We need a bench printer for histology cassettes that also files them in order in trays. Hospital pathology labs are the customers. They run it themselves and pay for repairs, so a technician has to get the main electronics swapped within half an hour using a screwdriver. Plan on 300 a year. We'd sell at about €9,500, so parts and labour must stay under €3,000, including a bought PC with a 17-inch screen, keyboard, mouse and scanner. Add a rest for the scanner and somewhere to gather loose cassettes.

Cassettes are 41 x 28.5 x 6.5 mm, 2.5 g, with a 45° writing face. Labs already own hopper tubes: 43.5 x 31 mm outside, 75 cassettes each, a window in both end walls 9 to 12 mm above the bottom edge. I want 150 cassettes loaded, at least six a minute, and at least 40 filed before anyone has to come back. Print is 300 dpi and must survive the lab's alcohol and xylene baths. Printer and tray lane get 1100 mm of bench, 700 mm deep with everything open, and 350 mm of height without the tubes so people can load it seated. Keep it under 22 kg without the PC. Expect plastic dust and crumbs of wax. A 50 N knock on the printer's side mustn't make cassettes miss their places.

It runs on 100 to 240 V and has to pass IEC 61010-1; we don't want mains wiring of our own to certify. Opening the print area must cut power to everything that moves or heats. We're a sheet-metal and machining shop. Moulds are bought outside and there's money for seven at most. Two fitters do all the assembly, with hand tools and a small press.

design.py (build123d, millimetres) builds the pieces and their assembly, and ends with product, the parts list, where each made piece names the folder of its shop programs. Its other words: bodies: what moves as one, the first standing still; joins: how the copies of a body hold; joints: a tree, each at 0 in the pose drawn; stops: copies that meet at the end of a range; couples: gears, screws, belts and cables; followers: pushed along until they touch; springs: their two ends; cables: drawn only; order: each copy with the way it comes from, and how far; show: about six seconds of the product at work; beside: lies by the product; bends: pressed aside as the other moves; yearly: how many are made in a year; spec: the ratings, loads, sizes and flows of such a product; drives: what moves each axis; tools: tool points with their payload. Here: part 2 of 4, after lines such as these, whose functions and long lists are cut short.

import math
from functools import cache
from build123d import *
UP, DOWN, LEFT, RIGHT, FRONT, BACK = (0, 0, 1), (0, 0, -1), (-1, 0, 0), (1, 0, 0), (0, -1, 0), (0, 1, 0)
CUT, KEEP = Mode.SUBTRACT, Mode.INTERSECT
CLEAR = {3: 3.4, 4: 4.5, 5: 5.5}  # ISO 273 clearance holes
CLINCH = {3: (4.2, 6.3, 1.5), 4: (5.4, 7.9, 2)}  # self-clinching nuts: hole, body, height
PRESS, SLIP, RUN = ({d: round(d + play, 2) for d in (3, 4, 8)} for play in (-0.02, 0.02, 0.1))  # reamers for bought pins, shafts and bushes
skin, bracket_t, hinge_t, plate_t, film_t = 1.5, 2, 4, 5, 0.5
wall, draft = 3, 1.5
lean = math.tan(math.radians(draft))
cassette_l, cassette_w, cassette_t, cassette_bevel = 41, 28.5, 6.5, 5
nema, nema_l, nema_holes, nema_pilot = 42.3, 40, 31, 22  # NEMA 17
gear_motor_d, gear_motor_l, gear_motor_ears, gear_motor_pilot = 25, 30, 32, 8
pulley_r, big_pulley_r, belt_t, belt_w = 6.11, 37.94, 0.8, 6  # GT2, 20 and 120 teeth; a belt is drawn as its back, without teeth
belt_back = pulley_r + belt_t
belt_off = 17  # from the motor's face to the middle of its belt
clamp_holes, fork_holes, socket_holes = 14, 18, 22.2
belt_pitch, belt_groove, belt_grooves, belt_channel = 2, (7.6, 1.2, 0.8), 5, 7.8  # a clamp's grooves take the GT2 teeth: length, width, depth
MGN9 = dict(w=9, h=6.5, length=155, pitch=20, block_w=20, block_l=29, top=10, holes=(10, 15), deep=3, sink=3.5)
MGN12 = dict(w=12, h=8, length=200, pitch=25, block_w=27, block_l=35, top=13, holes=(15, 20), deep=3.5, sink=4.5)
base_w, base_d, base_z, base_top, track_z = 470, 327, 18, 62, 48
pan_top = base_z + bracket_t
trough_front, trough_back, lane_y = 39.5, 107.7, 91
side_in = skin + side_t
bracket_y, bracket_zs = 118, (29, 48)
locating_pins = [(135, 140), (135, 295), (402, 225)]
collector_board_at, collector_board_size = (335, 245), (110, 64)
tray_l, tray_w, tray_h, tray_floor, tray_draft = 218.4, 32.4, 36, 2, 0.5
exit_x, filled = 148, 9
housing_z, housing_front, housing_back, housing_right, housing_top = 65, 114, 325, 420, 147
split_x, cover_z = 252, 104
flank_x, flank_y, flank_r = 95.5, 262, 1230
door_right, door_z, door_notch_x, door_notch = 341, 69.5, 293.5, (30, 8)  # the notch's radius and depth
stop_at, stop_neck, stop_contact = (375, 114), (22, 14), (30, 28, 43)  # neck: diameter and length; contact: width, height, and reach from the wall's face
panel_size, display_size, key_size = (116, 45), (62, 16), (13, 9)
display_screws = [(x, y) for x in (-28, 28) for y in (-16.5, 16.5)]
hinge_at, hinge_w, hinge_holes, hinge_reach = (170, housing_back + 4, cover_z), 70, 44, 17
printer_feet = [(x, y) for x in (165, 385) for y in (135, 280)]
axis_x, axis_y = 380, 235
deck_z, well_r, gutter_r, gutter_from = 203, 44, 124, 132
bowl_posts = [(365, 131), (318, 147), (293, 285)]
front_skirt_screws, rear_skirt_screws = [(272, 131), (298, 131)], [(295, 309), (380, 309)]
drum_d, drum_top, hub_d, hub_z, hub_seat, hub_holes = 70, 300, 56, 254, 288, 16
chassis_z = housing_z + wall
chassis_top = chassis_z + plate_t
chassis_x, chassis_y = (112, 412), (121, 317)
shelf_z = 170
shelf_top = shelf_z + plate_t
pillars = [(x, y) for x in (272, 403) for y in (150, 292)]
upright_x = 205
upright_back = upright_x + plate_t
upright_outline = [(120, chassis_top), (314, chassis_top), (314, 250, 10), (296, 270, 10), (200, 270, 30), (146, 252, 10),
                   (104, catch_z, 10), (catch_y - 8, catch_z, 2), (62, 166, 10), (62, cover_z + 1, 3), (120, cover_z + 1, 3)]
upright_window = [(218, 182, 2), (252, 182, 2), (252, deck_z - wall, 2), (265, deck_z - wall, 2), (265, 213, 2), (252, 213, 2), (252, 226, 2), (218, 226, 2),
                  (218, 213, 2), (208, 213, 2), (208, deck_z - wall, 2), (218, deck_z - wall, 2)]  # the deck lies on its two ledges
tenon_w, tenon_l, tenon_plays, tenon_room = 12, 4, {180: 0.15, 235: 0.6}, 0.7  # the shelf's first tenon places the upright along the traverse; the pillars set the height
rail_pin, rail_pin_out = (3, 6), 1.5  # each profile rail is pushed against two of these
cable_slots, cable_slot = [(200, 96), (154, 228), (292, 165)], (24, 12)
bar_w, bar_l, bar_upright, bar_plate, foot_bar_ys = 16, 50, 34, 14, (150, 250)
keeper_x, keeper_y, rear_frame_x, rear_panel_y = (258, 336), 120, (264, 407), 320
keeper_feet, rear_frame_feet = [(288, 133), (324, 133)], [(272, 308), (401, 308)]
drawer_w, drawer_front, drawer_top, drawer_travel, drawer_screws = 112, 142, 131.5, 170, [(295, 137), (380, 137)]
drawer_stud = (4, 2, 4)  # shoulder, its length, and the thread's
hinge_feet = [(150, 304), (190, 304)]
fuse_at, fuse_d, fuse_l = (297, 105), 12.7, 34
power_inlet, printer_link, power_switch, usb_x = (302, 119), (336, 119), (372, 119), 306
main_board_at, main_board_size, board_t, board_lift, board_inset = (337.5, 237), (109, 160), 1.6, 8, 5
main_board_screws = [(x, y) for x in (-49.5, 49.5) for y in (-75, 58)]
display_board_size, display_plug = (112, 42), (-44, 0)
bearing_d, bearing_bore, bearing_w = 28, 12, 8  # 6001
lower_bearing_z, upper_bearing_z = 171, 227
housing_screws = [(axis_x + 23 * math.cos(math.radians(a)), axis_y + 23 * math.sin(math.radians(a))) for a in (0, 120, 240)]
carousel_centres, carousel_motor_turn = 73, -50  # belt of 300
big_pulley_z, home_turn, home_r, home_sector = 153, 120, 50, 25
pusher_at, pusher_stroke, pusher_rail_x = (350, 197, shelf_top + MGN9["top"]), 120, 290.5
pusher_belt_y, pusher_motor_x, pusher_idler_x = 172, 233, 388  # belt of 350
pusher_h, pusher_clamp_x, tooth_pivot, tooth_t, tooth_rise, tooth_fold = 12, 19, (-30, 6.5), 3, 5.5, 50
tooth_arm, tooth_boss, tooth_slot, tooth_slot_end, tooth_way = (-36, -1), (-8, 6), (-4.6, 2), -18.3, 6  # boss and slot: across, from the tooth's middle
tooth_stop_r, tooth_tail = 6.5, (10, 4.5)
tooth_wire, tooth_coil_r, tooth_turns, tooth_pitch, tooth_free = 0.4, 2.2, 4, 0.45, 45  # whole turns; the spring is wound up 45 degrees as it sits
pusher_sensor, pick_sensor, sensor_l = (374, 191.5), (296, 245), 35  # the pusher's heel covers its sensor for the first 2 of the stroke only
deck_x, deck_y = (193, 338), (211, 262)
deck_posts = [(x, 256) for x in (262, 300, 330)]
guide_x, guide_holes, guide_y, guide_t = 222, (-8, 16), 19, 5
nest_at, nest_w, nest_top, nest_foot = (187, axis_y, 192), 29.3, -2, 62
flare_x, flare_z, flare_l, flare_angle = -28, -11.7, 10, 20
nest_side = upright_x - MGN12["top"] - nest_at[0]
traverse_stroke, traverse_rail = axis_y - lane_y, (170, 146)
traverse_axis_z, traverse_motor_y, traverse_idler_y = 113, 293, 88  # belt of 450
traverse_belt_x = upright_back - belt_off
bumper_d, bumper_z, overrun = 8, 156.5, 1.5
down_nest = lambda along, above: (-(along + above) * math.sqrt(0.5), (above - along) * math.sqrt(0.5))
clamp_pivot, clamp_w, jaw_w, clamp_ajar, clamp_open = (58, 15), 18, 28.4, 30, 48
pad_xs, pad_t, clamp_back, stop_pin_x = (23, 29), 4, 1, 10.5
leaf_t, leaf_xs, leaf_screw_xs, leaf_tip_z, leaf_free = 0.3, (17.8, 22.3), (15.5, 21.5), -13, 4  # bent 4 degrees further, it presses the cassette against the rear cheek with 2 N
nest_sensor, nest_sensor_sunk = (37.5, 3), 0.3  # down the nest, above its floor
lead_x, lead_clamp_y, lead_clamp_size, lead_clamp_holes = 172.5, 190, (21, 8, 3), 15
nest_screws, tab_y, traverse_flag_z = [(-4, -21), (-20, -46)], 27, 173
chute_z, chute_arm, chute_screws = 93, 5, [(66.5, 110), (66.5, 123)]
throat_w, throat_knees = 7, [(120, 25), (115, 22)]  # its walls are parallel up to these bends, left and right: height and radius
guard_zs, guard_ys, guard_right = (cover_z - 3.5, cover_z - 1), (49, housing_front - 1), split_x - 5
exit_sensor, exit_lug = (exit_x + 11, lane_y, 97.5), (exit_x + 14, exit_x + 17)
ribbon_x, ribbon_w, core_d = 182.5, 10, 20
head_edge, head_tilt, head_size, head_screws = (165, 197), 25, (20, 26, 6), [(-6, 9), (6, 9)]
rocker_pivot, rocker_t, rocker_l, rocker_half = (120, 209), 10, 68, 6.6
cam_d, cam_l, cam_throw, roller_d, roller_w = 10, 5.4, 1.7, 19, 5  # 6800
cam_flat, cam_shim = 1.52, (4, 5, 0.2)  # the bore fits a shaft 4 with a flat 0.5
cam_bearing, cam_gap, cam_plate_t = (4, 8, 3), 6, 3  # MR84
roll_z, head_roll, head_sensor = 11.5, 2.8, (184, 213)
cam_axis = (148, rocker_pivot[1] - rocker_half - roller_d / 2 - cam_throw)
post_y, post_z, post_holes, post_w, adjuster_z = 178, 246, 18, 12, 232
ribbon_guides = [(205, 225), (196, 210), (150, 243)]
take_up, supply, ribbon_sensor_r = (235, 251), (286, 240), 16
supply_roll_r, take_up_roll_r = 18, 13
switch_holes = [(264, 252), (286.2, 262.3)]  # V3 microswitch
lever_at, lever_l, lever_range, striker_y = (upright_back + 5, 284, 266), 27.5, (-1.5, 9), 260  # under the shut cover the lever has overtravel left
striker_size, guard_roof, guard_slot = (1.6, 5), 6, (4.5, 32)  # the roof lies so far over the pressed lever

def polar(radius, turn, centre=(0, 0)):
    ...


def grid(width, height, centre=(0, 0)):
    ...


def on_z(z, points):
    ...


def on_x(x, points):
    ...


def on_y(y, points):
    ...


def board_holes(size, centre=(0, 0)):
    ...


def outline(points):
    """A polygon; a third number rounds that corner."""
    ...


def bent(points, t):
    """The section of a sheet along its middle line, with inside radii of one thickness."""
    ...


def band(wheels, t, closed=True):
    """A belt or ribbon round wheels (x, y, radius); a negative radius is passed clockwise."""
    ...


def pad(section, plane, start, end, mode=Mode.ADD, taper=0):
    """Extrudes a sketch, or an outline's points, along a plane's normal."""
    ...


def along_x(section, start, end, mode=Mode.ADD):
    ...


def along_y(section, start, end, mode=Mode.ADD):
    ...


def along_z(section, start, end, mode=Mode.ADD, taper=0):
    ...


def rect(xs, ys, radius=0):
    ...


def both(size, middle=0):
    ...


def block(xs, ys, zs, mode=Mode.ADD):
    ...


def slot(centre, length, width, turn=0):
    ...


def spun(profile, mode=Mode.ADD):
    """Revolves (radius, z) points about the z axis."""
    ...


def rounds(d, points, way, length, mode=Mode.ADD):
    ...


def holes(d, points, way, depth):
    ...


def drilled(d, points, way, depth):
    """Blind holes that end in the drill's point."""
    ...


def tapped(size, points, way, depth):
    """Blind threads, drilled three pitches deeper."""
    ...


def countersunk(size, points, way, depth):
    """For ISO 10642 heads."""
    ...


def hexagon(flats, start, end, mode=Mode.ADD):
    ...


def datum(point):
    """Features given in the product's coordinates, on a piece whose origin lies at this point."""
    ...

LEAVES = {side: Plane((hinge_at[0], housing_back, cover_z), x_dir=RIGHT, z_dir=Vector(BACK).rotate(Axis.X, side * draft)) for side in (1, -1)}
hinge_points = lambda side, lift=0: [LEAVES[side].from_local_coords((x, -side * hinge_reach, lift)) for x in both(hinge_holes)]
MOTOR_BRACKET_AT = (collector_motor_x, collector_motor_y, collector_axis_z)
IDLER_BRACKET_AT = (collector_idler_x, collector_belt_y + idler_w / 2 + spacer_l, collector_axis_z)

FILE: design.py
def make_motor_bracket():
    x, y, z = MOTOR_BRACKET_AT
    side = base_w - side_in
    with BuildPart() as bracket, datum(MOTOR_BRACKET_AT):
        along_z(bent([(x, y - 1), (side - 1, y - 1), (side - 1, bracket_y - 7)], bracket_t), pan_top + 2, base_top - 7)
        along_y(rect((x - 22, side - 6), both(42, z), 2), y - bracket_t, y)
        holes(nema_pilot + 0.3, [(x, y, z)], FRONT, bracket_t)
        holes(CLEAR[3], on_y(y, grid(nema_holes, nema_holes, (x, z))), FRONT, bracket_t)
        holes(CLEAR[4], on_x(side, [(bracket_y, h) for h in bracket_zs]), LEFT, bracket_t)
    return bracket.part


def make_idler_bracket():
    x, y, z = IDLER_BRACKET_AT
    with BuildPart() as bracket, datum(IDLER_BRACKET_AT):
        along_z(bent([(x + 11, y + 1), (side_in + 1, y + 1), (side_in + 1, bracket_y - 7)], bracket_t), pan_top + 2, base_top - 7)
        along_y(slot((x, z), 9, CLEAR[4]), y, y + bracket_t, CUT)  # tensions the belt
        holes(CLEAR[4], on_x(side_in, [(bracket_y, h) for h in bracket_zs]), RIGHT, bracket_t)
    return bracket.part


def make_belt_clamp():
    """Its feet seat hard on the slide, and the belt's teeth lie in its grooves; z = 0 is the belt's toothed side."""
    length, width, depth = belt_groove
    with BuildPart() as clamp:
        along_z(rect(both(20), both(12), 1.5), -belt_t, bracket_t)
        block(both(belt_channel), both(12), (-belt_t, 0), CUT)
        with GridLocations(0, belt_pitch, 1, belt_grooves):
            along_z(slot((0, 0), length, width), 0, depth, CUT)
        holes(CLEAR[3], [(x, 0, -belt_t) for x in both(clamp_holes)], UP, belt_t + bracket_t)
    return clamp.part


def make_locating_pin():
    with BuildPart() as pin:
        spun([(0, 0), (3.6, 0), (3.9, 0.3), (3.9, 11), (2, 15), (0, 15)])
        tapped(4, [(0, 0, 0)], UP, 7.5)
    return pin.part


# ---------------------------------------------------------------- chassis
CHASSIS_AT = (chassis_x[0], chassis_y[0], chassis_z)
UPRIGHT_AT = (upright_x, upright_outline[0][0], chassis_top)
SHELF_AT = (axis_x, axis_y, shelf_z)
main_board_posts = [(main_board_at[0] + x, main_board_at[1] + y) for x, y in main_board_screws]
drawer_stud_at = (main_board_at[0], drawer_front + 7)
bar_x = upright_back + bar_w / 2
foot_bar_screws = [(bar_x, y) for middle in foot_bar_ys for y in both(bar_plate, middle)]
shelf_bar_screws = [(bar_x, y) for y in both(bar_plate, axis_y)]
upright_foot_screws = [(y, chassis_top + bar_w / 2) for middle in foot_bar_ys for y in both(bar_upright, middle)]
upright_shelf_screws = [(y, shelf_z - bar_w / 2) for y in both(bar_upright, axis_y)]
rail_holes = lambda rail, middle: [middle + (k - 3.5) * rail["pitch"] for k in range(8)]
traverse_fork = (axis_y + tab_y, traverse_flag_z)
bumpers = [(y, bumper_z) for y in both(traverse_stroke + MGN12["block_l"] + 2 * overrun + bumper_d, axis_y - traverse_stroke / 2)]
ribbon_sensor = (supply[0], supply[1] - ribbon_sensor_r)
ears = lambda axis: [(y, axis[1]) for y in both(gear_motor_ears, axis[0])]
traverse_rail_pins = [(y, traverse_rail[1] - (MGN12["w"] + rail_pin[0]) / 2) for y in both(140, traverse_rail[0])]
pusher_rail_pins = [(x, pusher_at[1] + (MGN9["w"] + rail_pin[0]) / 2) for x in both(110, pusher_rail_x)]
lead_clamp_screws = [(x, lead_clamp_y) for x in both(lead_clamp_holes, lead_x)]
carousel_motor = polar(carousel_centres, carousel_motor_turn, (axis_x, axis_y))
carousel_motor_screws = [polar(nema_holes / math.sqrt(2), carousel_motor_turn + a, carousel_motor) for a in (45, 135, 225, 315)]
carousel_fork_screws = [polar(r, home_turn, (axis_x, axis_y)) for r in both(fork_holes, home_r)]


def make_base_plate():
    with BuildPart() as plate, datum(CHASSIS_AT):
        along_z(rect(chassis_x, chassis_y, 10), chassis_z, chassis_top)
        countersunk(4, on_z(chassis_z, pillars), UP, plate_t)
        holes(4, on_z(chassis_z, foot_bar_screws + printer_feet), UP, plate_t)
        countersunk(3, on_z(chassis_z, keeper_feet + rear_frame_feet + hinge_feet), UP, plate_t)
        holes(3, on_z(chassis_z, [drawer_stud_at, *lead_clamp_screws]), UP, plate_t)
        holes(8, on_z(chassis_z, locating_pins[:1]), UP, plate_t)  # the pin nearest the chute locates, the others clock
        holes(8.6, on_z(chassis_z, locating_pins[1:]), UP, plate_t)
    return plate.part


def make_upright():
    with BuildPart() as plate, datum(UPRIGHT_AT):
        along_x(upright_outline, upright_x, upright_back)
        for opening in (upright_window, slot((traverse_idler_y, traverse_axis_z), 9, CLEAR[4]), *(slot(centre, *cable_slot) for centre in cable_slots),
                        *(slot(centre, 7.6, 3.6, 90) for centre in switch_holes)):  # the idler and the cover switch are set in slots
            along_x(opening, upright_x, upright_back, CUT)
        for y, play in tenon_plays.items():
            along_x(rect(both(tenon_w + play, y), both(plate_t + tenon_room, shelf_z + plate_t / 2)), upright_x, upright_back, CUT)
        motor = (traverse_motor_y, traverse_axis_z)
        threads = [(y, traverse_rail[1]) for y in rail_holes(MGN12, traverse_rail[0])] + chute_screws + ears(take_up) + bumpers
        threads += [(y, post_z) for y in both(post_holes, post_y)] + [(traverse_fork[0], z) for z in both(fork_holes, traverse_fork[1])]
        for d, points in ((3, threads), (CLEAR[5], [ribbon_sensor]), (PRESS[4], [supply]), (nema_pilot + 0.3, [motor]), (gear_motor_pilot + 0.2, [take_up]),
                          (5, [head_sensor]), (SLIP[8], [cam_axis]), (PRESS[3], traverse_rail_pins),
                          (CLEAR[3], grid(nema_holes, nema_holes, motor) + ribbon_guides + [rocker_pivot] + ears(cam_axis)), (CLEAR[4], upright_foot_screws + upright_shelf_screws)):
            holes(d, on_x(upright_x, points), RIGHT, plate_t)
    return plate.part


def make_shelf():
    """Carries carousel, pusher, deck and bowl."""
    pusher_motor = (pusher_motor_x, pusher_belt_y)
    with BuildPart() as shelf, datum(SHELF_AT):
        along_z([(upright_back, 149, 2), (258, 149, 5), (268, 138, 5), (305, 138, 5), (320, 122, 5), (412, 122, 10), (456, 170, 10), (456, 190, 10),
                 (414, 250, 10), (414, 302, 8), (260, 302, 8), (250, 268, 5), (upright_back, 268, 2)], shelf_z, shelf_top)
        for y in tenon_plays:
            along_z([(upright_back + 1, y - tenon_w / 2), (upright_back + 1, y + tenon_w / 2), (upright_back - tenon_l, y + tenon_w / 2, 1.5), (upright_back - tenon_l, y - tenon_w / 2, 1.5)], shelf_z, shelf_top)
        for opening in (slot((pusher_idler_x, pusher_belt_y), 9, CLEAR[4]), slot(carousel_motor, nema_pilot + 4, nema_pilot + 0.5, carousel_motor_turn),
                        *(slot(p, 7, 3.6, carousel_motor_turn) for p in carousel_motor_screws)):  # these tension the belts
            along_z(opening, shelf_z, shelf_top, CUT)
        threads = [(x, pusher_at[1]) for x in rail_holes(MGN9, pusher_rail_x)] + bowl_posts + deck_posts + carousel_fork_screws
        for d, points in ((3, threads), (4, housing_screws + shelf_bar_screws), (CLEAR[5], [pusher_sensor, pick_sensor]), (34.3, [(axis_x, axis_y)]),
                          (nema_pilot + 0.3, [pusher_motor]), (CLEAR[3], grid(nema_holes, nema_holes, pusher_motor)), (CLEAR[4], pillars), (PRESS[3], pusher_rail_pins)):
            holes(d, on_z(shelf_z, points), UP, plate_t)
    return shelf.part


def make_pillar():
    height = shelf_z - chassis_top
    with BuildPart() as pillar:
        Cylinder(6, height, align=(Align.CENTER, Align.CENTER, Align.MIN))
        chamfer(pillar.edges().filter_by(GeomType.CIRCLE), 0.5)
        tapped(4, [(0, 0, 0)], UP, 10)
        tapped(4, [(0, 0, height)], DOWN, 10)
    return pillar.part


def make_corner_bar():
    with BuildPart() as bar:
        Box(bar_w, bar_l, bar_w)
        holes(CLEAR[4], [(0, y, bar_w / 2) for y in both(bar_plate)], DOWN, bar_w)
        holes(4, [(-bar_w / 2, y, 0) for y in both(bar_upright)], RIGHT, bar_w)
    return bar.part


KEEPER_AT = (keeper_x[0], keeper_y, chassis_top)
REAR_FRAME_AT = (rear_frame_x[0], rear_panel_y - skin, chassis_top)
REAR_PANEL_AT = (main_board_at[0], rear_panel_y, chassis_top)


def channel(web, foot_toe, top_toe):
    """A sheet that stands on the base plate and carries the bowl's skirt."""
    return bent([(foot_toe, chassis_top + skin / 2), (web, chassis_top + skin / 2), (web, housing_top - skin / 2), (top_toe, housing_top - skin / 2)], skin)


def make_door_keeper():
    """Shuts the machine off behind the door, and holds the fuse."""
    with BuildPart() as keeper, datum(KEEPER_AT):
        along_x(channel(keeper_y + skin / 2, keeper_y + 19, keeper_y + 18), *keeper_x)
        along_y(slot((door_notch_x, housing_top - 11), 36, 9), keeper_y, keeper_y + skin, CUT)  # room for a fingertip, too narrow for the finger
        holes(fuse_d, on_y(keeper_y, [fuse_at]), BACK, skin)
        holes(CLINCH[3][0], on_z(chassis_top, keeper_feet), UP, skin)
        holes(CLINCH[3][0], on_z(housing_top, front_skirt_screws), DOWN, skin)
    return keeper.part


def make_rear_frame():
    """Stands round the main board's drawer, and carries the skirt."""
    back = REAR_FRAME_AT[1]
    with BuildPart() as frame, datum(REAR_FRAME_AT):
        along_x(channel(back - skin / 2, back - 17.5, back - 16.5), *rear_frame_x)
        along_y(rect(both(drawer_w + 2, main_board_at[0]), (chassis_z, drawer_top), 2), back - 20, back, CUT)
        holes(CLINCH[3][0], on_z(chassis_top, rear_frame_feet), UP, skin)
        holes(CLINCH[3][0], on_z(housing_top, rear_skirt_screws), DOWN, skin)
        holes(CLINCH[3][0], on_y(back, drawer_screws), FRONT, skin)
    return frame.part


def make_rear_panel():
    """A drawer with the main board on its floor: after two screws it slides out to the rear, with all covers on."""
    inside, usb_z = rear_panel_y - skin, chassis_top + board_lift + board_t
    (x, y), half = drawer_stud_at, drawer_stud[0] / 2 + 0.2
    with BuildPart() as panel, datum(REAR_PANEL_AT):
        along_x(bent([(drawer_front, chassis_top + skin / 2), (rear_panel_y - skin / 2, chassis_top + skin / 2), (rear_panel_y - skin / 2, housing_top - 1)], skin), *both(drawer_w, x))
        along_z([(x + side * w, v, *corner) for side in (1, -1) for w, v, *corner in ((half + 3, drawer_front), (half, drawer_front + 4), (half, y + 4, 2))[::side]],
                chassis_top, chassis_top + skin, CUT)  # goes under the stud's head
        holes(CLINCH[3][0], on_z(chassis_top, main_board_posts), UP, skin)
        holes(CLEAR[3], on_y(inside, drawer_screws), BACK, skin)
        holes(15, on_y(inside, [power_inlet, printer_link]), BACK, skin)
        holes(CLEAR[3], [(x, inside, z) for middle, z in (power_inlet, printer_link) for x in both(socket_holes, middle)], BACK, skin)
        along_y(rect(both(19.2, power_switch[0]), both(12.9, power_switch[1])), inside, rear_panel_y, CUT)
        along_y(rect(both(14, usb_x), (usb_z - 1, usb_z + 12.5), 1), inside, rear_panel_y, CUT)  # USB type B
        for k in range(6):  # vents
            along_y(slot((334 + 8 * k, 98), 18, 3, 90), inside, rear_panel_y, CUT)
    return panel.part


HINGE_BRACKET_AT = (hinge_at[0], housing_back - wall, chassis_top)


def make_hinge_bracket():
    """Takes the cover's hinge to the base plate."""
    web = lambda z: (housing_back - wall - hinge_t / 2 + (z - cover_z) * lean, z)
    with BuildPart() as bracket, datum(HINGE_BRACKET_AT):
        along_x(bent([(hinge_feet[0][1] - 8, chassis_top + hinge_t / 2), web(chassis_top + hinge_t / 2), web(cover_z - 6)], hinge_t), *both(hinge_holes + 14, hinge_at[0]))
        holes(4, hinge_points(-1), -LEAVES[-1].z_dir, wall + hinge_t + 1)
        holes(3, on_z(chassis_top, hinge_feet), UP, hinge_t)
    return bracket.part


def make_hinge_plate():
    """Spreads the hinge's pull over the cover's rear wall."""
    with BuildPart() as plate:
        along_z(rect(both(110), both(26), 3), 0, hinge_t)
        holes(4, [(x, 0, 0) for x in both(hinge_holes)], UP, hinge_t)
    return plate.part


def make_board(size, screws):
    with BuildPart() as board:
        with BuildSketch():
            RectangleRounded(*size, 2)
            with Locations(*screws):
                Circle(1.6, mode=CUT)
        extrude(amount=board_t)
    return board.part


def make_main_board():
    return make_board(main_board_size, main_board_screws)


def make_collector_board():
    return make_board(collector_board_size, board_holes(collector_board_size))


def make_display_board():
    return make_board(display_board_size, display_screws)


# ---------------------------------------------------------------- carousel drive
def make_bearing_housing():
    low, high, seat = lower_bearing_z - shelf_top, upper_bearing_z + bearing_w - shelf_top, (bearing_d - 0.02) / 2
    with BuildPart() as housing:
        spun([(seat + 0.5, low), (16.5, low), (17, low + 0.5), (17, 0), (28, 0), (28, 5.5), (27.5, 6), (18, 6), (18, high - 0.5), (17.5, high), (seat + 0.5, high),
              (seat, high - 0.5), (seat, high - bearing_w), (12, high - bearing_w), (12, low + bearing_w + 0.2), (seat, low + bearing_w + 0.2), (seat, low + 0.5)])
        holes(CLEAR[4], [(x - axis_x, y - axis_y, 0) for x, y in housing_screws], UP, 6)
    return housing.part


spindle_z, big_pulley_screw_z, spindle_flat = big_pulley_z + 0.5, 165.5, 8


def make_spindle():
    shoulder, top, journal = upper_bearing_z + bearing_w - spindle_z, hub_seat - spindle_z, bearing_bore / 2
    with BuildPart() as spindle:
        spun([(0, 0), (journal - 0.5, 0), (journal, 0.5), (journal, shoulder), (8, shoulder), (8, top - 12), (12, top - 12), (12, top - 0.5), (11.5, top), (0, top)])
        tapped(4, [(0, 0, 0)], UP, 10)
        tapped(3, [(*polar(hub_holes / 2, a), top) for a in (0, 120, 240)], DOWN, 7)
        block((journal - 0.5, journal), both(10), both(spindle_flat, big_pulley_screw_z - spindle_z), CUT)  # flat for the pulley's set screw
    return spindle.part


def make_bearing_spacer():
    with BuildPart() as spacer:
        spun(rect((6.25, 8), (0, upper_bearing_z - lower_bearing_z - bearing_w)))
    return spacer.part


def make_home_flag():
    """A sector that darkens the fork at every angle below 0: the fork tells on which side home lies, and the sector's edge is home."""
    width, radius = 2 * polar(home_r, home_sector / 2)[1], (home_r + polar(home_r, home_sector / 2)[0]) / 2
    with BuildPart() as flag:
        along_y(bent([(0, -skin / 2), (radius, -skin / 2), (radius, shelf_z - 5.5 - big_pulley_z)], skin), *both(width))
        rounds(width, [(0, 0, 0)], DOWN, skin)
        holes(CLEAR[4], [(0, 0, 0)], DOWN, skin)
    return flag.part


# ---------------------------------------------------------------- pusher
pusher_face = pusher_belt_y + belt_back - pusher_at[1]
pusher_belt_z = shelf_z + belt_off
tooth_y = axis_y - pusher_at[1]
tooth_pins = [(tooth_pivot[0] + x, tooth_y + tooth_boss[1], tooth_pivot[1]) for x in (0, tooth_stop_r)]  # pivot and stop


def make_pusher(slotted=True):
    """The tooth's slot is open below and at its end, so that wax and dust fall through."""
    leg, half = both(14, pusher_clamp_x), MGN9["block_w"] / 2
    (front, back), width = (tooth_y + y for y in tooth_boss), tooth_slot[1] - tooth_slot[0]
    with BuildPart() as pusher:
        along_z([(-14, -half - 2, 2), (leg[0], -half - 2, 4.5), (leg[0], pusher_face, 1), (leg[1], pusher_face, 1), (leg[1], half + 2, 2), (tooth_arm[1], half + 2, 4.5),
                 (tooth_arm[1], back, 2), (tooth_arm[0], back, 2), (tooth_arm[0], front, 2), (-14, front, 4.5)], 0, pusher_h)
        along_z([(leg[0], pusher_face, 1), (leg[1], pusher_face, 1), (leg[1], -half - 0.5), (leg[0], -half - 0.5)], -8, 0)
        if slotted:
            along_z(slot((tooth_arm[0], tooth_y + sum(tooth_slot) / 2), 2 * (tooth_slot_end - tooth_arm[0]) + width, width), 0, pusher_h, CUT)
        holes(PRESS[3], tooth_pins, FRONT, back - front)
        holes(CLEAR[3], on_z(0, grid(*MGN9["holes"])), UP, pusher_h)
        holes(6, on_z(pusher_h, grid(*MGN9["holes"])), DOWN, 6.5)
        low, high = both(clamp_holes, pusher_belt_z - pusher_at[2])
        holes(3, [(pusher_clamp_x, pusher_face, low)], BACK, 8)
        tapped(3, [(pusher_clamp_x, pusher_face, high)], BACK, 9)
    return pusher.part


def make_tooth():
    """Its spring stands it upright with its tail on the stop pin, its tip over its pivot, so that a falling stack can't press it down.

    Going back it folds under the stack, or lifts the last few cassettes as it passes, while the hopper's foot backs them.
    """
    tip, (tail, top) = deck_z + tooth_rise - pusher_at[2] - tooth_pivot[1], tooth_tail
    horn = lambda along, off: polar(math.hypot(along, off), -tooth_fold - math.degrees(math.atan2(off, along)))  # meets the stop pin when it is folded
    with BuildPart() as tooth:
        along_y([(-1, 8, 4), (-1, tip, 0.3), (1, tip, 0.8), (3, top, 1.5), (tail, top, 1), (tail, 1.5, 0.5), (4.2, 1.5, 0.5), (*horn(4.2, 1.5), 0.5), (*horn(7.5, 1.5), 0.5),
                 (*horn(7, 4), 1), (-4.5, -3, 3), (-4.5, 2.5, 3)], *both(tooth_t))
        holes(RUN[3], [(0, -tooth_t / 2, 0)], BACK, tooth_t)
    return tooth.part


tooth_hook = (7.5, tooth_tail[1] + tooth_wire / 2)
coil_from = math.degrees(math.acos((tooth_coil_r + 1.5 + tooth_wire / 2) / tooth_stop_r))
coil_to = math.degrees(math.atan2(*tooth_hook[::-1]) - math.acos(tooth_coil_r / math.hypot(*tooth_hook)))
coil_turn = 360 * (tooth_turns + 1) + coil_to - coil_from
tooth_legs, tooth_hook_l, tooth_hook_r = (math.sqrt(tooth_hook[0] ** 2 + tooth_hook[1] ** 2 - tooth_coil_r ** 2), 8), 3.6, 0.6
coil_l = tooth_pitch * coil_turn / 360
coil_ends = [Vector(*polar(tooth_coil_r, turn), z) for turn, z in ((coil_to, 0), (coil_from, coil_l))]
tooth_knee, fixed_tip = (end + Vector(polar(length, turn)) for end, length, turn in zip(coil_ends, tooth_legs, (coil_to + 90, coil_from - 90)))
hook_tip = tooth_knee - Vector(0, 0, tooth_hook_l)


def make_tooth_spring():
    """A torsion spring of 2.8 N mm, and 5.9 when the tooth is folded. One leg lies under the stop pin, the other hooks over the tail; its coil is drawn as a ring."""
    wound = tooth_wire + 0.04
    with BuildPart() as spring:
        with BuildLine() as leg:
            FilletPolyline(hook_tip, tooth_knee, coil_ends[0], radius=tooth_hook_r)
        with BuildSketch(Plane(hook_tip)):
            Circle(tooth_wire / 2)
        sweep(path=leg.wire())
        spun(rect(both(wound, tooth_coil_r), both(coil_l + wound, coil_l / 2)))
        rounds(tooth_wire, [coil_ends[1]], fixed_tip - coil_ends[1], tooth_legs[1])
    return spring.part


DECK_AT = (deck_x[0], axis_y, deck_z - wall)
guide_screws = [(guide_x + x, axis_y + side * guide_y) for side in (-1, 1) for x in guide_holes]


def make_deck():
    with BuildPart() as deck, datum(DECK_AT):
        along_z(rect(deck_x, deck_y, 1), deck_z - wall, deck_z)
        along_z(rect((deck_x[0] + 3, deck_x[1] - 6), both(tooth_way, axis_y), 1), deck_z - wall, deck_z, CUT)
        countersunk(3, on_z(deck_z, deck_posts), DOWN, wall)
        holes(3, on_z(deck_z, guide_screws), DOWN, wall)
        holes(4.5, on_z(deck_z, [pick_sensor]), DOWN, wall)
    return deck.part


def make_deck_guide():
    inner = guide_y - nest_w / 2
    with BuildPart() as guide:
        along_z([(-27, -4, 1), (27, -4, 1), (27, inner - 2), (17, inner, 20), (-27, inner, 1)], 0, guide_t)
        holes(CLEAR[3], [(x, 0, 0) for x in guide_holes], UP, guide_t)
    return guide.part


# ---------------------------------------------------------------- nest, clamp and chute
nest_lip = down_nest(cassette_l + 2, 0)
nest_block_screws = grid(*MGN12["holes"], (0, traverse_rail[1] - nest_at[2]))
clamp_axis = down_nest(*clamp_pivot)
clamp_ears = [down_nest(along, clamp_pivot[1]) for along in both(gear_motor_ears, clamp_pivot[0])]
cheek_top = flare_z - 1
cheek_head = [(nest_side, cheek_top), (-58, cheek_top, 4), (-71, -40, 5), (-64, -49, 4), (-45, -49, 4), (-32, -nest_foot, 3)]
tab_z = traverse_axis_z + belt_back - nest_at[2]
tab_screws = [(x, tab_y) for x in both(clamp_holes, traverse_belt_x - nest_at[0])]
tab_lead_screws = [(x, tab_y) for x in both(lead_clamp_holes, lead_x - nest_at[0])]
on_clamp = lambda x, z, turn=0: polar(math.hypot(x, z), math.degrees(math.atan2(z, x)) + 45 + turn, clamp_axis)
stop_pin = on_clamp(stop_pin_x, clamp_back + 1.5, clamp_open)  # the clamp finds its home against this


def make_nest():
    with BuildPart() as nest:
        along_y([(nest_top, nest_top), (nest_side, nest_top), (nest_side, -nest_foot), (nest_lip[0], -nest_foot), nest_lip], *both(nest_w))
        holes(CLEAR[3], on_x(nest_side, nest_block_screws), LEFT, 7)
        holes(6.5, on_x(nest_side - 7, nest_block_screws), LEFT, 30)
        for y, way in zip(both(nest_w), (BACK, FRONT)):
            tapped(3, on_y(y, nest_screws), way, 8)
    return nest.part


def flare(side):
    """The top of a cheek is bent outward, and leads the falling cassette in."""
    middle = side * bracket_t / 2
    along_x(bent([(middle, cheek_top - 2), (middle, flare_z), polar(flare_l, 90 - side * flare_angle, (middle, flare_z))], bracket_t), flare_x, nest_side)


def make_front_cheek():
    with BuildPart() as cheek:
        along_y([*cheek_head, (nest_side, -nest_foot, 1)], -bracket_t, 0)
        flare(-1)
        along_y([(*polar(radius, turn, clamp_axis), *corner) for radius, turn, *corner in ((18.5, 75), (18, 35), (19, 3, 1.5), (28.5, 10, 1.5), (28.5, 40), (28.5, 60))], -bracket_t, 0, CUT)  # the leaf swings in here
        holes(CLEAR[3], on_y(0, nest_screws), FRONT, bracket_t)
        holes(RUN[4], on_y(0, [clamp_axis]), FRONT, bracket_t)
        holes(RUN[3], on_y(0, [stop_pin]), FRONT, bracket_t)
    return cheek.part


def make_rear_cheek():
    """Carries the clamp's motor, the nest's sensor, the home flag, and a tab for the belt and the leads."""
    tab, flag, flag_z, reach = (-25, 16.5), (7, 13), traverse_flag_z - nest_at[2], tab_y - nest_w / 2
    with BuildPart() as cheek:
        along_y([*cheek_head[:-1], (-32, -nest_foot), (tab[0], -nest_foot), (tab[0], tab_z + 5), (tab[1], tab_z + 5), (tab[1], -nest_foot + 1), (nest_side - 0.3, -nest_foot + 1),
                 (nest_side - 0.3, -30), (flag[1], -30), (flag[1], flag_z - 4), (nest_side, flag_z - 4)], 0, bracket_t)
        flare(1)
        along_x(bent([(1, tab_z + 6), (1, tab_z + 1), (reach + 7, tab_z + 1)], bracket_t), *tab)
        along_x(bent([(1, flag_z - 5), (1, flag_z), (reach + 5, flag_z)], bracket_t), *flag)
        holes(CLEAR[3], on_y(0, nest_screws), BACK, bracket_t)
        holes(gear_motor_pilot + 0.2, on_y(0, [clamp_axis]), BACK, bracket_t)
        holes(CLEAR[3], on_y(0, clamp_ears), BACK, bracket_t)
        holes(PRESS[3], on_y(0, [stop_pin]), BACK, bracket_t)
        holes(5, on_y(0, [down_nest(*nest_sensor)]), BACK, bracket_t)
        holes(CLEAR[3], [(x, reach, tab_z) for x, _ in tab_screws], UP, bracket_t)
        holes(3, [(x, reach, tab_z) for x, _ in tab_lead_screws], UP, bracket_t)
    return cheek.part


clamp_screw_y, leaf_screw_y = clamp_w / 2 - 3.5, 5 - clamp_w / 2
lip_r = math.hypot(clamp_pivot[0] - cassette_l, clamp_pivot[1] - cassette_t)
lip_turns = (-17, -65)

clamp_sole = polar(lip_r, lip_turns[0])[1]


def make_clamp():
    """Its pad holds the cassette on the nest's floor by both rims; its lip, an arc about the pivot, is the gate. Ajar, the jaw is out of the falling cassette's way and the gate still shut."""
    jaw = [(pad_xs[0], clamp_sole), (pad_xs[1], clamp_sole), (pad_xs[1], clamp_sole + 2), (pad_xs[1] - 4, clamp_back), (pad_xs[0], clamp_back)]
    with BuildPart() as clamp:
        with BuildSketch(Plane.XZ) as section:  # x runs up the nest
            with BuildLine():
                start, end = (polar(lip_r, turn) for turn in lip_turns)
                RadiusArc(start, end, lip_r)
                Polyline(end, polar(lip_r - 4, lip_turns[1]), (3.5, -5.5), (0, -5.5))
                ThreePointArc((0, -5.5), (-5.5, 0), polar(5.5, 53))
                Polyline(polar(5.5, 53), (7.8, clamp_back), *jaw[3:0:-1], start)
            make_face()
            fillet([section.vertices().sort_by_distance((*p, 0))[0] for p in (start, (3.5, -5.5), (7.8, clamp_back))], 2.6)
        extrude(amount=clamp_w / 2, both=True)
        along_y(jaw, *both(jaw_w))
        holes(SLIP[4], [(0, clamp_w / 2, 0)], FRONT, clamp_w / 2)
        holes(PRESS[4], [(0, -clamp_w / 2, 0)], BACK, clamp_w / 2)
        holes(3, [(0, clamp_screw_y, 0)], LEFT, 6)
        tapped(3, [(leaf_screw_xs[0], leaf_screw_y, clamp_back)], DOWN, 5.5)
        holes(3, [(leaf_screw_xs[1], leaf_screw_y, clamp_back)], DOWN, clamp_back - clamp_sole)
    return clamp.part


def make_side_leaf():
    """As the clamp shuts, its slanted leg wedges the cassette against the rear cheek."""
    knee, edge = Vector(-clamp_w / 2 - 0.9, clamp_back + leaf_t / 2), Vector(nest_w / 2 - cassette_w - 0.15, cassette_t - clamp_pivot[1])
    tip = knee + (edge - knee) * (leaf_tip_z - knee.Y) / (edge.Y - knee.Y)
    foot = (leaf_screw_xs[0] - 3, leaf_screw_xs[1] + 3)
    with BuildPart() as leaf:
        along_x(bent([(leaf_screw_y + 3.5, knee.Y), (knee.X, knee.Y, 4 * leaf_t), (tip.X, tip.Y)], leaf_t), *leaf_xs)
        along_z(rect(foot, (leaf_screw_y - 3.5, leaf_screw_y + 3.5), 1), clamp_back, clamp_back + leaf_t)
        holes(3.2, [(x, leaf_screw_y, clamp_back) for x in leaf_screw_xs], UP, leaf_t)
    return leaf.part


def make_clamp_pad():
    """At its free thickness; a cassette squeezes it by a quarter."""
    with BuildPart() as sponge:
        block(pad_xs, both(jaw_w - 0.4), (-pad_t, 0))
    return sponge.part


CHUTE_AT = (exit_x, lane_y, chute_z)


def funnel(side_view, grow, mode=Mode.ADD):
    """Narrows from the nest's lip to a throat that stands the cassette upright over its slot."""
    half = [(14.65 + grow, chute_z - 1), (14.8 + grow, 112), (18.2 + grow, 143)]
    with BuildPart(mode=Mode.PRIVATE) as shape:
        along_y(side_view, *both(40, lane_y))
        along_x([(lane_y + side * y, z) for side in (1, -1) for y, z in half[::side]], 100, 200, KEEP)
    add(shape.part, mode=mode)


def make_chute():
    throat, front = both(throat_w, exit_x), lane_y - 15
    (left_z, left_r), (right_z, right_r) = throat_knees
    finger_y = lane_y - tray_w / 2 - 1.3
    with BuildPart() as chute, datum(CHUTE_AT):
        funnel([(throat[0] - 2, chute_z), (throat[1] + 2, chute_z), (throat[1] + 2, right_z - 0.5, right_r - 2), (160, 128), (143, 128), (129, 141), (122, 141),
                (throat[0] - 2, left_z - 0.8, left_r - 2)], 2)
        along_y([(throat[0], 102), (180, 102), (upright_x, 105), (upright_x, 128), (throat[0], 128)], front - chute_arm, front)
        block((upright_x - chute_arm, upright_x), (62, front), (105, 128))
        along_y([(exit_x - 7, 104), (exit_x - 2.5, 74.5, 1.5), (exit_x + 2.5, 74.5, 1.5), (exit_x + 7, 104)], finger_y - chute_arm, finger_y)  # guide finger
        block(throat, (finger_y, front), (chute_z, 104))
        flank = lambda y: (flank_x + flank_r - math.sqrt(flank_r ** 2 - (y - flank_y) ** 2) + wall + 2, y, 3)
        along_z([flank(guard_ys[0]), (guard_right, guard_ys[0], 3), (guard_right, guard_ys[1], 3), flank(guard_ys[1])], *guard_zs)  # shuts the cover's overhang against fingers
        along_z(rect((throat[1] + 2.5, exit_lug[1] + 10), both(11, lane_y), 1), *guard_zs, CUT)
        block(exit_lug, both(15, lane_y), (chute_z, guard_zs[1]))
        holes(CLEAR[5], [(exit_lug[0], *exit_sensor[1:])], RIGHT, wall)
        holes(6.5, [(exit_x - 8, *exit_sensor[1:])], RIGHT, 16)  # the sensor looks through the throat
        along_z(slot((upright_back + 8, lane_y), 14, 5), *guard_zs, CUT)  # its lead comes up here
        funnel([(throat[0], chute_z - 1), (throat[1], chute_z - 1), (throat[1], right_z, right_r), (158, 129), (158, 143), (123, 143), (throat[0], left_z, left_r)], 0, CUT)
        for centre in chute_screws:  # set over the tray
            along_x(slot(centre, CLEAR[3] + 1, CLEAR[3]), upright_x - chute_arm, upright_x, CUT)
    return chute.part


# ---------------------------------------------------------------- head and ribbon
HEAD = Plane((ribbon_x, *head_edge), x_dir=RIGHT, z_dir=Vector(UP).rotate(Axis.X, head_tilt))
ROCKER_AT = (upright_x - 1, *rocker_pivot)
rocker_x = ROCKER_AT[0] - rocker_t / 2
spring_seat_z = rocker_pivot[1] + rocker_half - 2
plug_z, arm_ys, shoe_ys, shoe_top = head_size[2] + 5, (-4, 3.9), (4, head_size[1] - 8), 15
cam_x = upright_x - cam_gap / 2


def make_rocker():
    """Its arm carries the pivot about which the head levels itself, and stops the head's roll."""
    y, z = rocker_pivot
    arm = [tuple(HEAD.from_local_coords((0, *p)))[1:] for p in rect(arm_ys, both(10, roll_z))]
    bar = rect((y, y + rocker_l), both(2 * rocker_half, z))
    with BuildPart() as rocker, datum(ROCKER_AT):
        along_x(bar, *both(rocker_t, rocker_x))
        rounds(2 * rocker_half, [ROCKER_AT], LEFT, rocker_t)
        along_x(outline(arm) & outline(bar), ribbon_x - head_size[0] / 2, rocker_x)
        holes(PRESS[8], [ROCKER_AT], LEFT, rocker_t)
        holes(7.5, [(rocker_x, post_y, spring_seat_z)], UP, 3)
        holes(SLIP[4], [HEAD.from_local_coords((0, arm_ys[0], roll_z))], HEAD.y_dir, arm_ys[1] - arm_ys[0])
    return rocker.part


def make_head_shoe():
    """The step of the head butts against its rear face, which squares the print line."""
    with BuildPart() as shoe:
        block(both(head_size[0]), shoe_ys, (head_size[2], shoe_top))
        holes(CLEAR[3], on_z(shoe_top, head_screws), DOWN, shoe_top - head_size[2])
        tapped(3, [(0, shoe_ys[0], roll_z)], BACK, 7)
    return shoe.part


pin_l, clip_groove, guide_waist = 31, (rocker_t + 1.2, rocker_t + 2), both(ribbon_w + 0.6, upright_x - ribbon_x)


def make_rocker_pin():
    with BuildPart() as pin:
        spun([(0, 0), (4.5, 0), (4.5, 0.9), (2.98, 0.9), (2.98, pin_l - 0.5), (2.48, pin_l), (0, pin_l)])
        spun(rect((2.5, 4), clip_groove), CUT)  # DIN 6799 size 5
        tapped(3, [(0, 0, 0)], UP, 7)
    return pin.part


def make_ribbon_guide():
    with BuildPart() as guide:
        spun([(0, 0), (3.7, 0), (4, 0.3), (4, pin_l - 0.5), (3.5, pin_l), (0, pin_l)])
        spun(rect((3, 5), guide_waist), CUT)
        tapped(3, [(0, 0, 0)], UP, 7)
    return guide.part


def make_cam():
    """An eccentric in the bore of a ball bearing, on whose outer ring the rocker rides. It slides on the flat of the motor's shaft, which pulls out after the motor's two screws."""
    with BuildPart() as cam:
        Cylinder((cam_d - 0.02) / 2, cam_l)
        chamfer(cam.edges().filter_by(GeomType.CIRCLE), 0.2)
        with BuildSketch(), Locations((-cam_throw, 0)):
            Circle(SLIP[4] / 2)
            with Locations((cam_flat, 0)):
                Rectangle(1, 4, align=(Align.MIN, Align.CENTER), mode=CUT)
        extrude(amount=cam_l / 2, both=True, mode=CUT)
    return cam.part


def make_cam_plate():
    """Holds the outer of the two bearings that take the head's spring off the motor's shaft."""
    with BuildPart() as plate:
        with BuildSketch() as section:
            SlotCenterToCenter(gear_motor_ears, 8)
            Circle(cam_bearing[1] / 2 + 2.5)
            fillet(section.vertices().filter_by_position(Axis.X, -8, 8).filter_by(lambda corner: abs(abs(corner.Y) - 4) < 0.01), 2)
            Circle(SLIP[8] / 2, mode=CUT)
        extrude(amount=cam_plate_t)
        holes(3, [(x, 0, 0) for x in both(gear_motor_ears)], UP, cam_plate_t)
    return plate.part


def make_spring_post():
    with BuildPart() as post:
        Box(post_w, post_holes + 8, post_w)
        holes(5, [(0, 0, post_w / 2)], DOWN, post_w)
        holes(CLEAR[3], [(-post_w / 2, y, 0) for y in both(post_holes)], RIGHT, post_w)
    return post.part


adjuster_thread = (6, 22)


def make_spring_adjuster():
    with BuildPart() as adjuster:
        spun([(0, -4), (2.1, -4), (2.6, -3.5), (2.6, 0), (5.5, 0), (5.5, 4), (1.9, 4), (1.9, adjuster_thread[0]), (2.5, adjuster_thread[0]),
              (2.5, adjuster_thread[1] - 0.6), (1.9, adjuster_thread[1]), (0, adjuster_thread[1])])
    return adjuster.part


collar_l, felt_t, spool_l, clutch_spring_l, arbor_thread = 10, 1.5, 19.5, 10, (38, 52)
core_ring, core_ring_z = (17.1, 1.6), 10  # O-ring, squeezed a tenth by the roll's core, which comes off with about 16 N
SPOOL_X = upright_x - 1


def make_ribbon_arbor():
    start, end = arbor_thread
    with BuildPart() as arbor:
        spun([(0, 0), (7.5, 0), (8, 0.5), (8, collar_l), (3, collar_l), (3, start - 2), (2.3, start - 2), (2.3, start), (3, start), (3, end - 0.7), (2.3, end), (0, end)])
        drilled(SLIP[4], [(0, 0, 0)], UP, 8.6)
        holes(3, [(0, 0, 5)], RIGHT, 8)
    return arbor.part


def make_clutch_felt():
    with BuildPart() as felt:
        spun(rect((3.25, 8), (0, felt_t)))
    return felt.part


def make_ribbon_spool():
    hub = core_d / 2 - 0.1
    with BuildPart() as spool:
        spun([(3.1, 0), (hub, 0), (hub, 2), (21, 2), (21, 5), (hub, 5), (hub, spool_l - 1), (hub - 1, spool_l), (3.1, spool_l)])
        spun(rect((core_ring[0] / 2, hub), both(2.4, core_ring_z)), CUT)
        holes(4.5, [(*polar(ribbon_sensor_r, a), 2) for a in range(0, 360, 45)], UP, 3)  # the sensor counts these, dark in the white flange
    return spool.part


SWITCH_AT = (upright_back, *switch_holes[0])


def make_switch_guard():
    """A hood over the cover switch, on its screws; it stands on the upright's edge. Only the cover's blade passes the slot in its roof."""
    (near, low), (far, _) = switch_holes
    inside, front, back, roof = upright_back + 10, lever_at[1] - lever_l - 2, far + 4, lever_at[2] + guard_roof
    with BuildPart() as guard, datum(SWITCH_AT):
        block((upright_back + 0.3, inside + skin), (front - skin, back + skin), (low + 5, roof))
        block((upright_back, inside), (front, back), (low, roof), CUT)
        block((inside, inside + skin), (near - 4, back + skin), (low - 6, low + 5))
        block((upright_x + 1, inside + skin), (front - skin, back + skin), (roof, roof + skin))
        block((upright_x + 1, upright_back + 0.3), (front - skin, far), (max(z for _, z, *_ in upright_outline), roof))
        block(both(guard_slot[0], lever_at[0]), (front + 1, front + 1 + guard_slot[1]), (roof, roof + skin), CUT)
        for centre in switch_holes:
            along_x(slot(centre, 7.4, CLEAR[3], 90), inside, inside + skin, CUT)
    return guard.part


# ---------------------------------------------------------------- bought parts
@cache
def make_screw(standard):
    """ISO 4762, ISO 7380, ISO 10642, ISO 4026 and tapping screws; the head bears on z = 0."""
    kind, size = standard.split()
    d, length = (float(v) for v in size.lstrip("M").split("x"))
    r = d / 2
    head = {"ISO4762": [(r, 0), (0.75 * d + 0.5, 0), (0.75 * d + 0.5, d), (0, d)],
            "ISO7380": [(r, 0), (0.95 * d, 0), (0.95 * d, 0.08 * d), (0.75 * d, 0.36 * d), (0.39 * d, 0.55 * d), (0, 0.55 * d)],
            "ISO10642": [(r, -0.62 * d), (1.12 * d, 0), (0, 0)],
            "ISO4026": [(r, 0), (0, 0)],
            "TAPPING": [(r, 0), (0.95 * d, 0), (0.95 * d, 0.45 * d), (0.62 * d, 0.8 * d), (0, 0.8 * d)]}[kind]
    with BuildPart() as screw:
        spun([(0, -length), (0.77 * r, -length), (r, 0.12 * d - length), *head])
        hexagon(d * (0.8 if kind == "ISO4762" else 0.5 if kind == "ISO4026" else 0.62), head[-1][1] - 0.35 * d, head[-1][1], CUT)
    return screw.part


@cache
def make_nut(d, flats, height):
    with BuildPart() as nut:
        hexagon(flats, 0, height)
        holes(d, [(0, 0, 0)], UP, height)
    return nut.part


@cache
def make_lock_nut(d):
    flats, body, height = {3: (5.5, 2.4, 4), 4: (7, 3.2, 5), 6: (10, 5.2, 7)}[d]  # ISO 10511
    with BuildPart() as nut:
        hexagon(flats, 0, body)
        spun([(0, body), (0.47 * flats, body), (0.4 * flats, height), (0, height)])
        holes(d, [(0, 0, 0)], UP, height)
    return nut.part


@cache
def make_clinch_nut(d):
    shank, body, height = CLINCH[d]
    with BuildPart() as nut:
        spun([(d / 2, -0.9), (shank / 2, -0.9), (shank / 2, 0), (body / 2, 0), (body / 2, height), (d / 2, height)])
    return nut.part


@cache
def make_ring(bore, outside, height):
    """Washers, spacers, bushes, bearing rings, rolls, and coil springs at their fitted length."""
    with BuildPart() as ring:
        spun(rect((bore / 2, outside / 2), (0, height)))
    return ring.part


@cache
def make_insert():
    with BuildPart() as insert:
        spun(rect((1.5, 2), (-6, 0)))
    return insert.part


@cache
def make_rod(d, length):
    with BuildPart() as rod:
        Cylinder(d / 2, length, align=(Align.CENTER, Align.CENTER, Align.MIN))
        chamfer(rod.edges().filter_by(GeomType.CIRCLE), 0.3)
    return rod.part


@cache
def make_shoulder_screw(d, length, stud):
    """Its shoulder ends on z = 0."""
    with BuildPart() as screw:
        spun([(0, -stud), (1.15, -stud), (1.5, 0.4 - stud), (1.5, 0), (d / 2 - 0.01, 0), (d / 2 - 0.01, length), (3.5, length), (3.5, length + 3), (0, length + 3)])
        hexagon(2, length + 1.5, length + 3, CUT)
    return screw.part


@cache
def make_lead_clamp():
    """Squeezes the flat leads, which run along y."""
    with BuildPart() as clamp:
        along_z(rect(both(lead_clamp_size[0]), both(lead_clamp_size[1]), 1), 0, lead_clamp_size[2])
        block(both(10), both(lead_clamp_size[1]), (0, 1), CUT)
        holes(CLEAR[3], [(x, 0, 0) for x in both(lead_clamp_holes)], UP, lead_clamp_size[2])
    return clamp.part


def make_fuse_holder():
    """Touch-proof; the flange bears on z = 0."""
    with BuildPart() as holder:
        spun([(0, -fuse_l), (fuse_d / 2 - 1, -fuse_l), (fuse_d / 2 - 0.1, -6), (fuse_d / 2 - 0.1, 0), (7.5, 0), (7.5, 2, 0.5), (0, 2)])
        block(both(8), both(1.2), (1, 2), CUT)
    return holder.part


@cache
def make_door_rest():
    with BuildPart() as rest:
        spun([(0, 0), (0, -3), (4.2, -3), (5, 0)])
    return rest.part


def make_head_spring():
    return make_ring(5.4, 7, adjuster_z - spring_seat_z)


def make_clutch_spring():
    return make_ring(7.4, 9, clutch_spring_l)


def make_drag_spring():
    return make_ring(8, 9, clutch_spring_l)


def make_core_ring():
    with BuildPart() as ring:
        Torus((core_ring[0] + core_ring[1]) / 2, core_ring[1] / 2)
    return ring.part


def make_e_clip():
    with BuildPart() as clip:
        spun(rect((2.5, 5.5), (0, 0.7)))
        along_z([(0, -2), (6, -3), (6, 3), (0, 2)], 0, 0.7, CUT)
    return clip.part


@cache
def make_foot(d, height, stud):
    with BuildPart() as foot:
        spun([(0, -height), (0.42 * d, -height, 1), (d / 2, 0), (2, 0), (2, stud), (0, stud)])
    return foot.part


@cache
def make_standoff(height, stud):
    with BuildPart() as standoff:
        hexagon(5.5, 0, height)
        holes(3, [(0, 0, height)], DOWN, 6.5 if stud else height)
        if stud:
            rounds(3, [(0, 0, 0)], DOWN, stud)
    return standoff.part


@cache
def make_stepper():
    half, corner = nema / 2, 4
    with BuildPart() as motor:
        Box(nema, nema, nema_l, align=(Align.CENTER, Align.CENTER, Align.MAX))
        chamfer(motor.edges().filter_by(Axis.Z), corner)
        rounds(nema_pilot, [(0, 0, 0)], UP, 2)
        block((half, half + 6), both(16), (-nema_l, 9 - nema_l))  # six-way socket
        holes(5.1, [(0, 0, 2)], DOWN, 36)
        holes(3, on_z(0, grid(nema_holes, nema_holes)), DOWN, 4.5)
    return motor.part


@cache
def make_shaft(d, length, inside):
    with BuildPart() as shaft:
        rounds(d, [(0, 0, -inside)], UP, length + inside)
        block((d / 2 - 0.5, d), both(d), (4, length), CUT)
    return shaft.part


@cache
def make_gear_motor():
    with BuildPart() as motor:
        rounds(gear_motor_d, [(0, 0, 0)], DOWN, gear_motor_l)
        along_z(slot((0, 0), gear_motor_ears + 7, 7), -1, 0)
        rounds(gear_motor_pilot, [(0, 0, 0)], UP, 1.5)
        block(both(10), (gear_motor_d / 2 - 2, gear_motor_d / 2 + 4), (-gear_motor_l, 8 - gear_motor_l))  # socket
        holes(4.1, [(0, 0, 1.5)], DOWN, 16)
        holes(CLEAR[3], [(x, 0, 0) for x in both(gear_motor_ears)], DOWN, 1)
    return motor.part


def toothed(radius, teeth, zs):
    rounds(2 * radius, [(0, 0, zs[0])], UP, zs[1] - zs[0])
    holes(1.1, [(*polar(radius - 0.2, k * 360 / teeth), zs[0]) for k in range(teeth)], UP, zs[1] - zs[0])


@cache
def make_pulley():
    """GT2, 20 teeth; z = 0 is the middle of its belt."""
    with BuildPart() as pulley:
        toothed(pulley_r, 20, both(7))
        rounds(16, [(0, 0, -3.5)], DOWN, 7.5)
        rounds(16, [(0, 0, 3.5)], UP, 1.5)
        holes(5, [(0, 0, 5)], DOWN, 16)
        holes(3, [(0, 0, -7)], RIGHT, 8)
    return pulley.part


def make_big_pulley():
    belt_z = shelf_top - belt_off - big_pulley_z
    with BuildPart() as pulley:
        toothed(big_pulley_r, 120, both(7, belt_z))
        rounds(80, [(0, 0, 0), (0, 0, belt_z + 3.5)], UP, 1.5)
        rounds(26, [(0, 0, 0)], UP, 16)
        rounds(16, [(0, 0, 0)], UP, lower_bearing_z - big_pulley_z)
        holes(bearing_bore, [(0, 0, 0)], UP, 20)
        holes(4, [(0, 0, big_pulley_screw_z - big_pulley_z)], RIGHT, 13)
    return pulley.part


@cache
def make_idler():
    with BuildPart() as idler:
        toothed(pulley_r, 20, both(7))
        rounds(18, [(0, 0, -4.2), (0, 0, 3.5)], UP, 0.7)
        holes(7.1, [(0, 0, 5)], DOWN, 10)
    return idler.part


def make_belt(centres, far_r=pulley_r):
    with BuildPart() as belt:
        along_z(band([(0, 0, pulley_r + belt_t / 2), (centres, 0, far_r + belt_t / 2)], belt_t), *both(belt_w))
    return belt.part


def make_guide_rail(rail):
    with BuildPart() as guide:
        block(both(rail["length"]), both(rail["w"]), (0, rail["h"]))
        for y in both(rail["w"]):
            block(both(rail["length"]), both(1.6, y), both(1.4, rail["h"] - 2), CUT)
        points = [(x, 0, rail["h"]) for x in rail_holes(rail, 0)]
        holes(3.5, points, DOWN, rail["h"])
        holes(6, points, DOWN, rail["sink"])
    return guide.part


def make_guide_block(rail):
    low = rail["top"] - rail["h"] - 1.5 - (rail["w"] > 10) * 0.5
    with BuildPart() as carriage:
        block(both(rail["block_l"]), both(rail["block_w"]), (low, rail["top"]))
        block(both(rail["block_l"]), both(rail["w"] + 0.1), (0, rail["h"] + 0.1), CUT)
        for y in both(rail["w"] + 0.1):
            block(both(rail["block_l"]), both(1.6, y), both(1.3, rail["h"] - 2))
        holes(3, on_z(rail["top"], grid(*rail["holes"])), DOWN, rail["deep"])
    return carriage.part


@cache
def make_fork():
    with BuildPart() as fork:
        along_z(rect(both(fork_holes + 6), both(7), 1), 0, 3)
        block(both(12), both(7), (0, 13))
        block(both(5), both(7), (4, 13), CUT)
        holes(CLEAR[3], [(x, 0, 0) for x in both(fork_holes)], UP, 3)
    return fork.part


@cache
def make_barrel_sensor():
    with BuildPart() as sensor:
        rounds(5, [(0, 0, 0)], DOWN, sensor_l)
    return sensor.part


def make_cover_switch():
    far = switch_holes[1][0] - switch_holes[0][0], switch_holes[1][1] - switch_holes[0][1]
    pivot = lever_at[1] - switch_holes[0][0], lever_at[2] - switch_holes[0][1]
    with BuildPart() as switch:
        along_x(rect((-2.8, far[0] + 2.8), (-2.8, far[1] + 2.8), 2), 0, 10)
        for lug in ((0.5, 2.7), (7.3, 9.5)):
            block(lug, both(3.4, pivot[0]), (far[1] + 2, pivot[1] + 1.5))
        holes(1.5, on_x(0, [pivot]), RIGHT, 10)
        holes(3.2, on_x(0, [(0, 0), far]), RIGHT, 10)
    return switch.part


def make_switch_lever():
    with BuildPart() as lever:
        block(both(4.4), (-lever_l, 0), both(0.4))
        rounds(1.4, [(-4.5, 0, 0)], RIGHT, 9)
    return lever.part


@cache
def make_grommet():
    length, width = cable_slot
    with BuildPart() as grommet:
        along_z(slot((0, 0), length, width), 0, plate_t)
        for z in (-1.5, plate_t):
            along_z(slot((0, 0), length + 4, width + 4), z, z + 1.5)
        along_z(slot((0, 0), length - 3, width - 3), -1.5, plate_t + 1.5, CUT)
    return grommet.part


clip_eye = 3.7


@cache
def make_cable_clip():
    """Self-adhesive; the lead runs along x."""
    with BuildPart() as clip:
        along_z(rect(both(12), both(12), 1), 0, 1.2)
        along_x(rect(both(7.4), (1, 7.4), 1), *both(6))
        along_x(rect(both(5), both(5, clip_eye), 1), *both(6), CUT)
    return clip.part


@cache
def make_bumper():
    with BuildPart() as bumper:
        spun([(0, -plate_t), (1.5, -plate_t), (1.5, 0), (bumper_d / 2, 0), (bumper_d / 2, 8, 0.5), (0, 8)])
    return bumper.part


@cache
def make_socket():
    """DIN panel socket with its plug; the flange bears on z = 0."""
    with BuildPart() as socket:
        along_z(slot((0, 0), socket_holes + 7, 7), 0, 1)
        spun([(0, -14), (7.3, -14), (7.3, 0), (8.2, 0), (8.2, 1), (7.5, 1), (7.5, 22, 2), (4, 32), (0, 32)])
        holes(CLEAR[3], [(x, 0, 0) for x in both(socket_holes)], UP, 1)
    return socket.part


def make_power_switch():
    with BuildPart() as switch:
        block(both(19), both(12.7), (-11, 0))
        block(both(7.8), both(4.8), (-17.1, -11))
        block(both(21), both(15), (0, 2))
        along_y([(-8.3, 2), (8.3, 2), (8.3, 5.1), (-8.3, 3.1)], *both(10))
    return switch.part


def make_stop_button():
    """Latches when it is pressed; its collar bears on z = 0."""
    d, neck = stop_neck
    with BuildPart() as button:
        spun([(0, -neck), (d / 2, -neck), (d / 2, 0), (15, 0), (15, 5), (12, 5), (12, 14), (20, 18), (20, 27, 4), (0, 30)])
    return button.part


def make_stop_contact():
    """Clips onto the button's neck from behind, with the housing's wall between them."""
    width, height, reach = stop_contact
    with BuildPart() as contact:
        block(both(width), both(height), (-reach, -wall))
        holes(stop_neck[0], [(0, 0, -wall)], DOWN, stop_neck[1] - wall)
    return contact.part


def make_hinge_leaf(side):
    """The halves of a torque hinge, about its pin; side 1 carries the cover."""
    leaf = Plane(LEAVES[side].origin - Vector(hinge_at), x_dir=RIGHT, z_dir=LEAVES[side].z_dir)
    knuckles = [both(hinge_w / 2 - 0.4)] if side > 0 else [(-hinge_w / 2, -hinge_w / 4), (hinge_w / 4, hinge_w / 2)]
    with BuildPart() as half:
        pad(rect(both(hinge_w), sorted((-side * 4.6, -side * (hinge_reach + 7)))), leaf, 0, 2.5)
        for start, end in knuckles:
            rounds(7.6, [(start, 0, 0)], RIGHT, end - start)
            pad(rect((start, end), sorted((-side * 0.5, -side * 6))), leaf, 0, 2.5)
        if side > 0:
            holes(4.05, [(-hinge_w / 2, 0, 0)], RIGHT, hinge_w)
        else:
            rounds(4, [(-hinge_w / 2, 0, 0)], RIGHT, hinge_w)
        holes(CLEAR[4], [leaf.from_local_coords((x, -side * hinge_reach, 0)) for x in both(hinge_holes)], leaf.z_dir, 2.5)
    return half.part


def make_print_head():
    width, length, height = head_size
    with BuildPart() as head:
        along_x([(0, 0, 0.5), (length, 0), (length, height + 5), (length - 8, height + 5), (length - 8, height), (0, height)], *both(width))
        holes(3, on_z(height, head_screws), DOWN, 3.6)
    return head.part


ribbon_t = 0.1


def make_ribbon():
    edge, half = tuple(HEAD.from_local_coords((0, 0.5, 0.5)))[1:], ribbon_t / 2
    wheels = [(*supply, -supply_roll_r - half), (*ribbon_guides[0], 3 + half), (*ribbon_guides[1], -3 - half), (*edge, -0.5 - half),
              (*rocker_pivot, -3 - half), (*ribbon_guides[2], -3 - half), (*take_up, -take_up_roll_r - half)]
    with BuildPart() as ribbon, datum((0, *head_edge)):
        along_x(band(wheels, ribbon_t, closed=False), *both(ribbon_w))
    return ribbon.part


@cache
def make_cassette():
    """The origin lies under the writing face's lower edge; the body runs toward -x."""
    with BuildPart() as cassette:
        along_y([(0, 0), (0, cassette_t - cassette_bevel), (-cassette_bevel, cassette_t), (-cassette_l, cassette_t), (-cassette_l, 0)], *both(cassette_w))
        block((1.5 - cassette_l, -16), both(cassette_w - 3), (1, cassette_t - 1), CUT)
        with Locations((-27, 0)), GridLocations(5, 12, 5, 2):
            block(both(1.5), both(10), (0, cassette_t), CUT)
    return cassette.part


def make_display():
    with BuildPart() as display:
        block(both(display_size[0] + 8), both(display_size[1] + 6), (0, board_lift - 0.5))
        along_z(rect(both(display_size[0]), both(display_size[1]), 0.5), 0, board_lift + wall + 0.5)
    return display.part


@cache
def make_key():
    with BuildPart() as key:
        block(both(6), both(6), (0, board_lift))
        along_z(rect(both(key_size[0]), both(key_size[1]), 1), board_lift, board_lift + wall + 1)
    return key.part


screen_size, screen_z, speaker_h = (342, 270), 186, 32
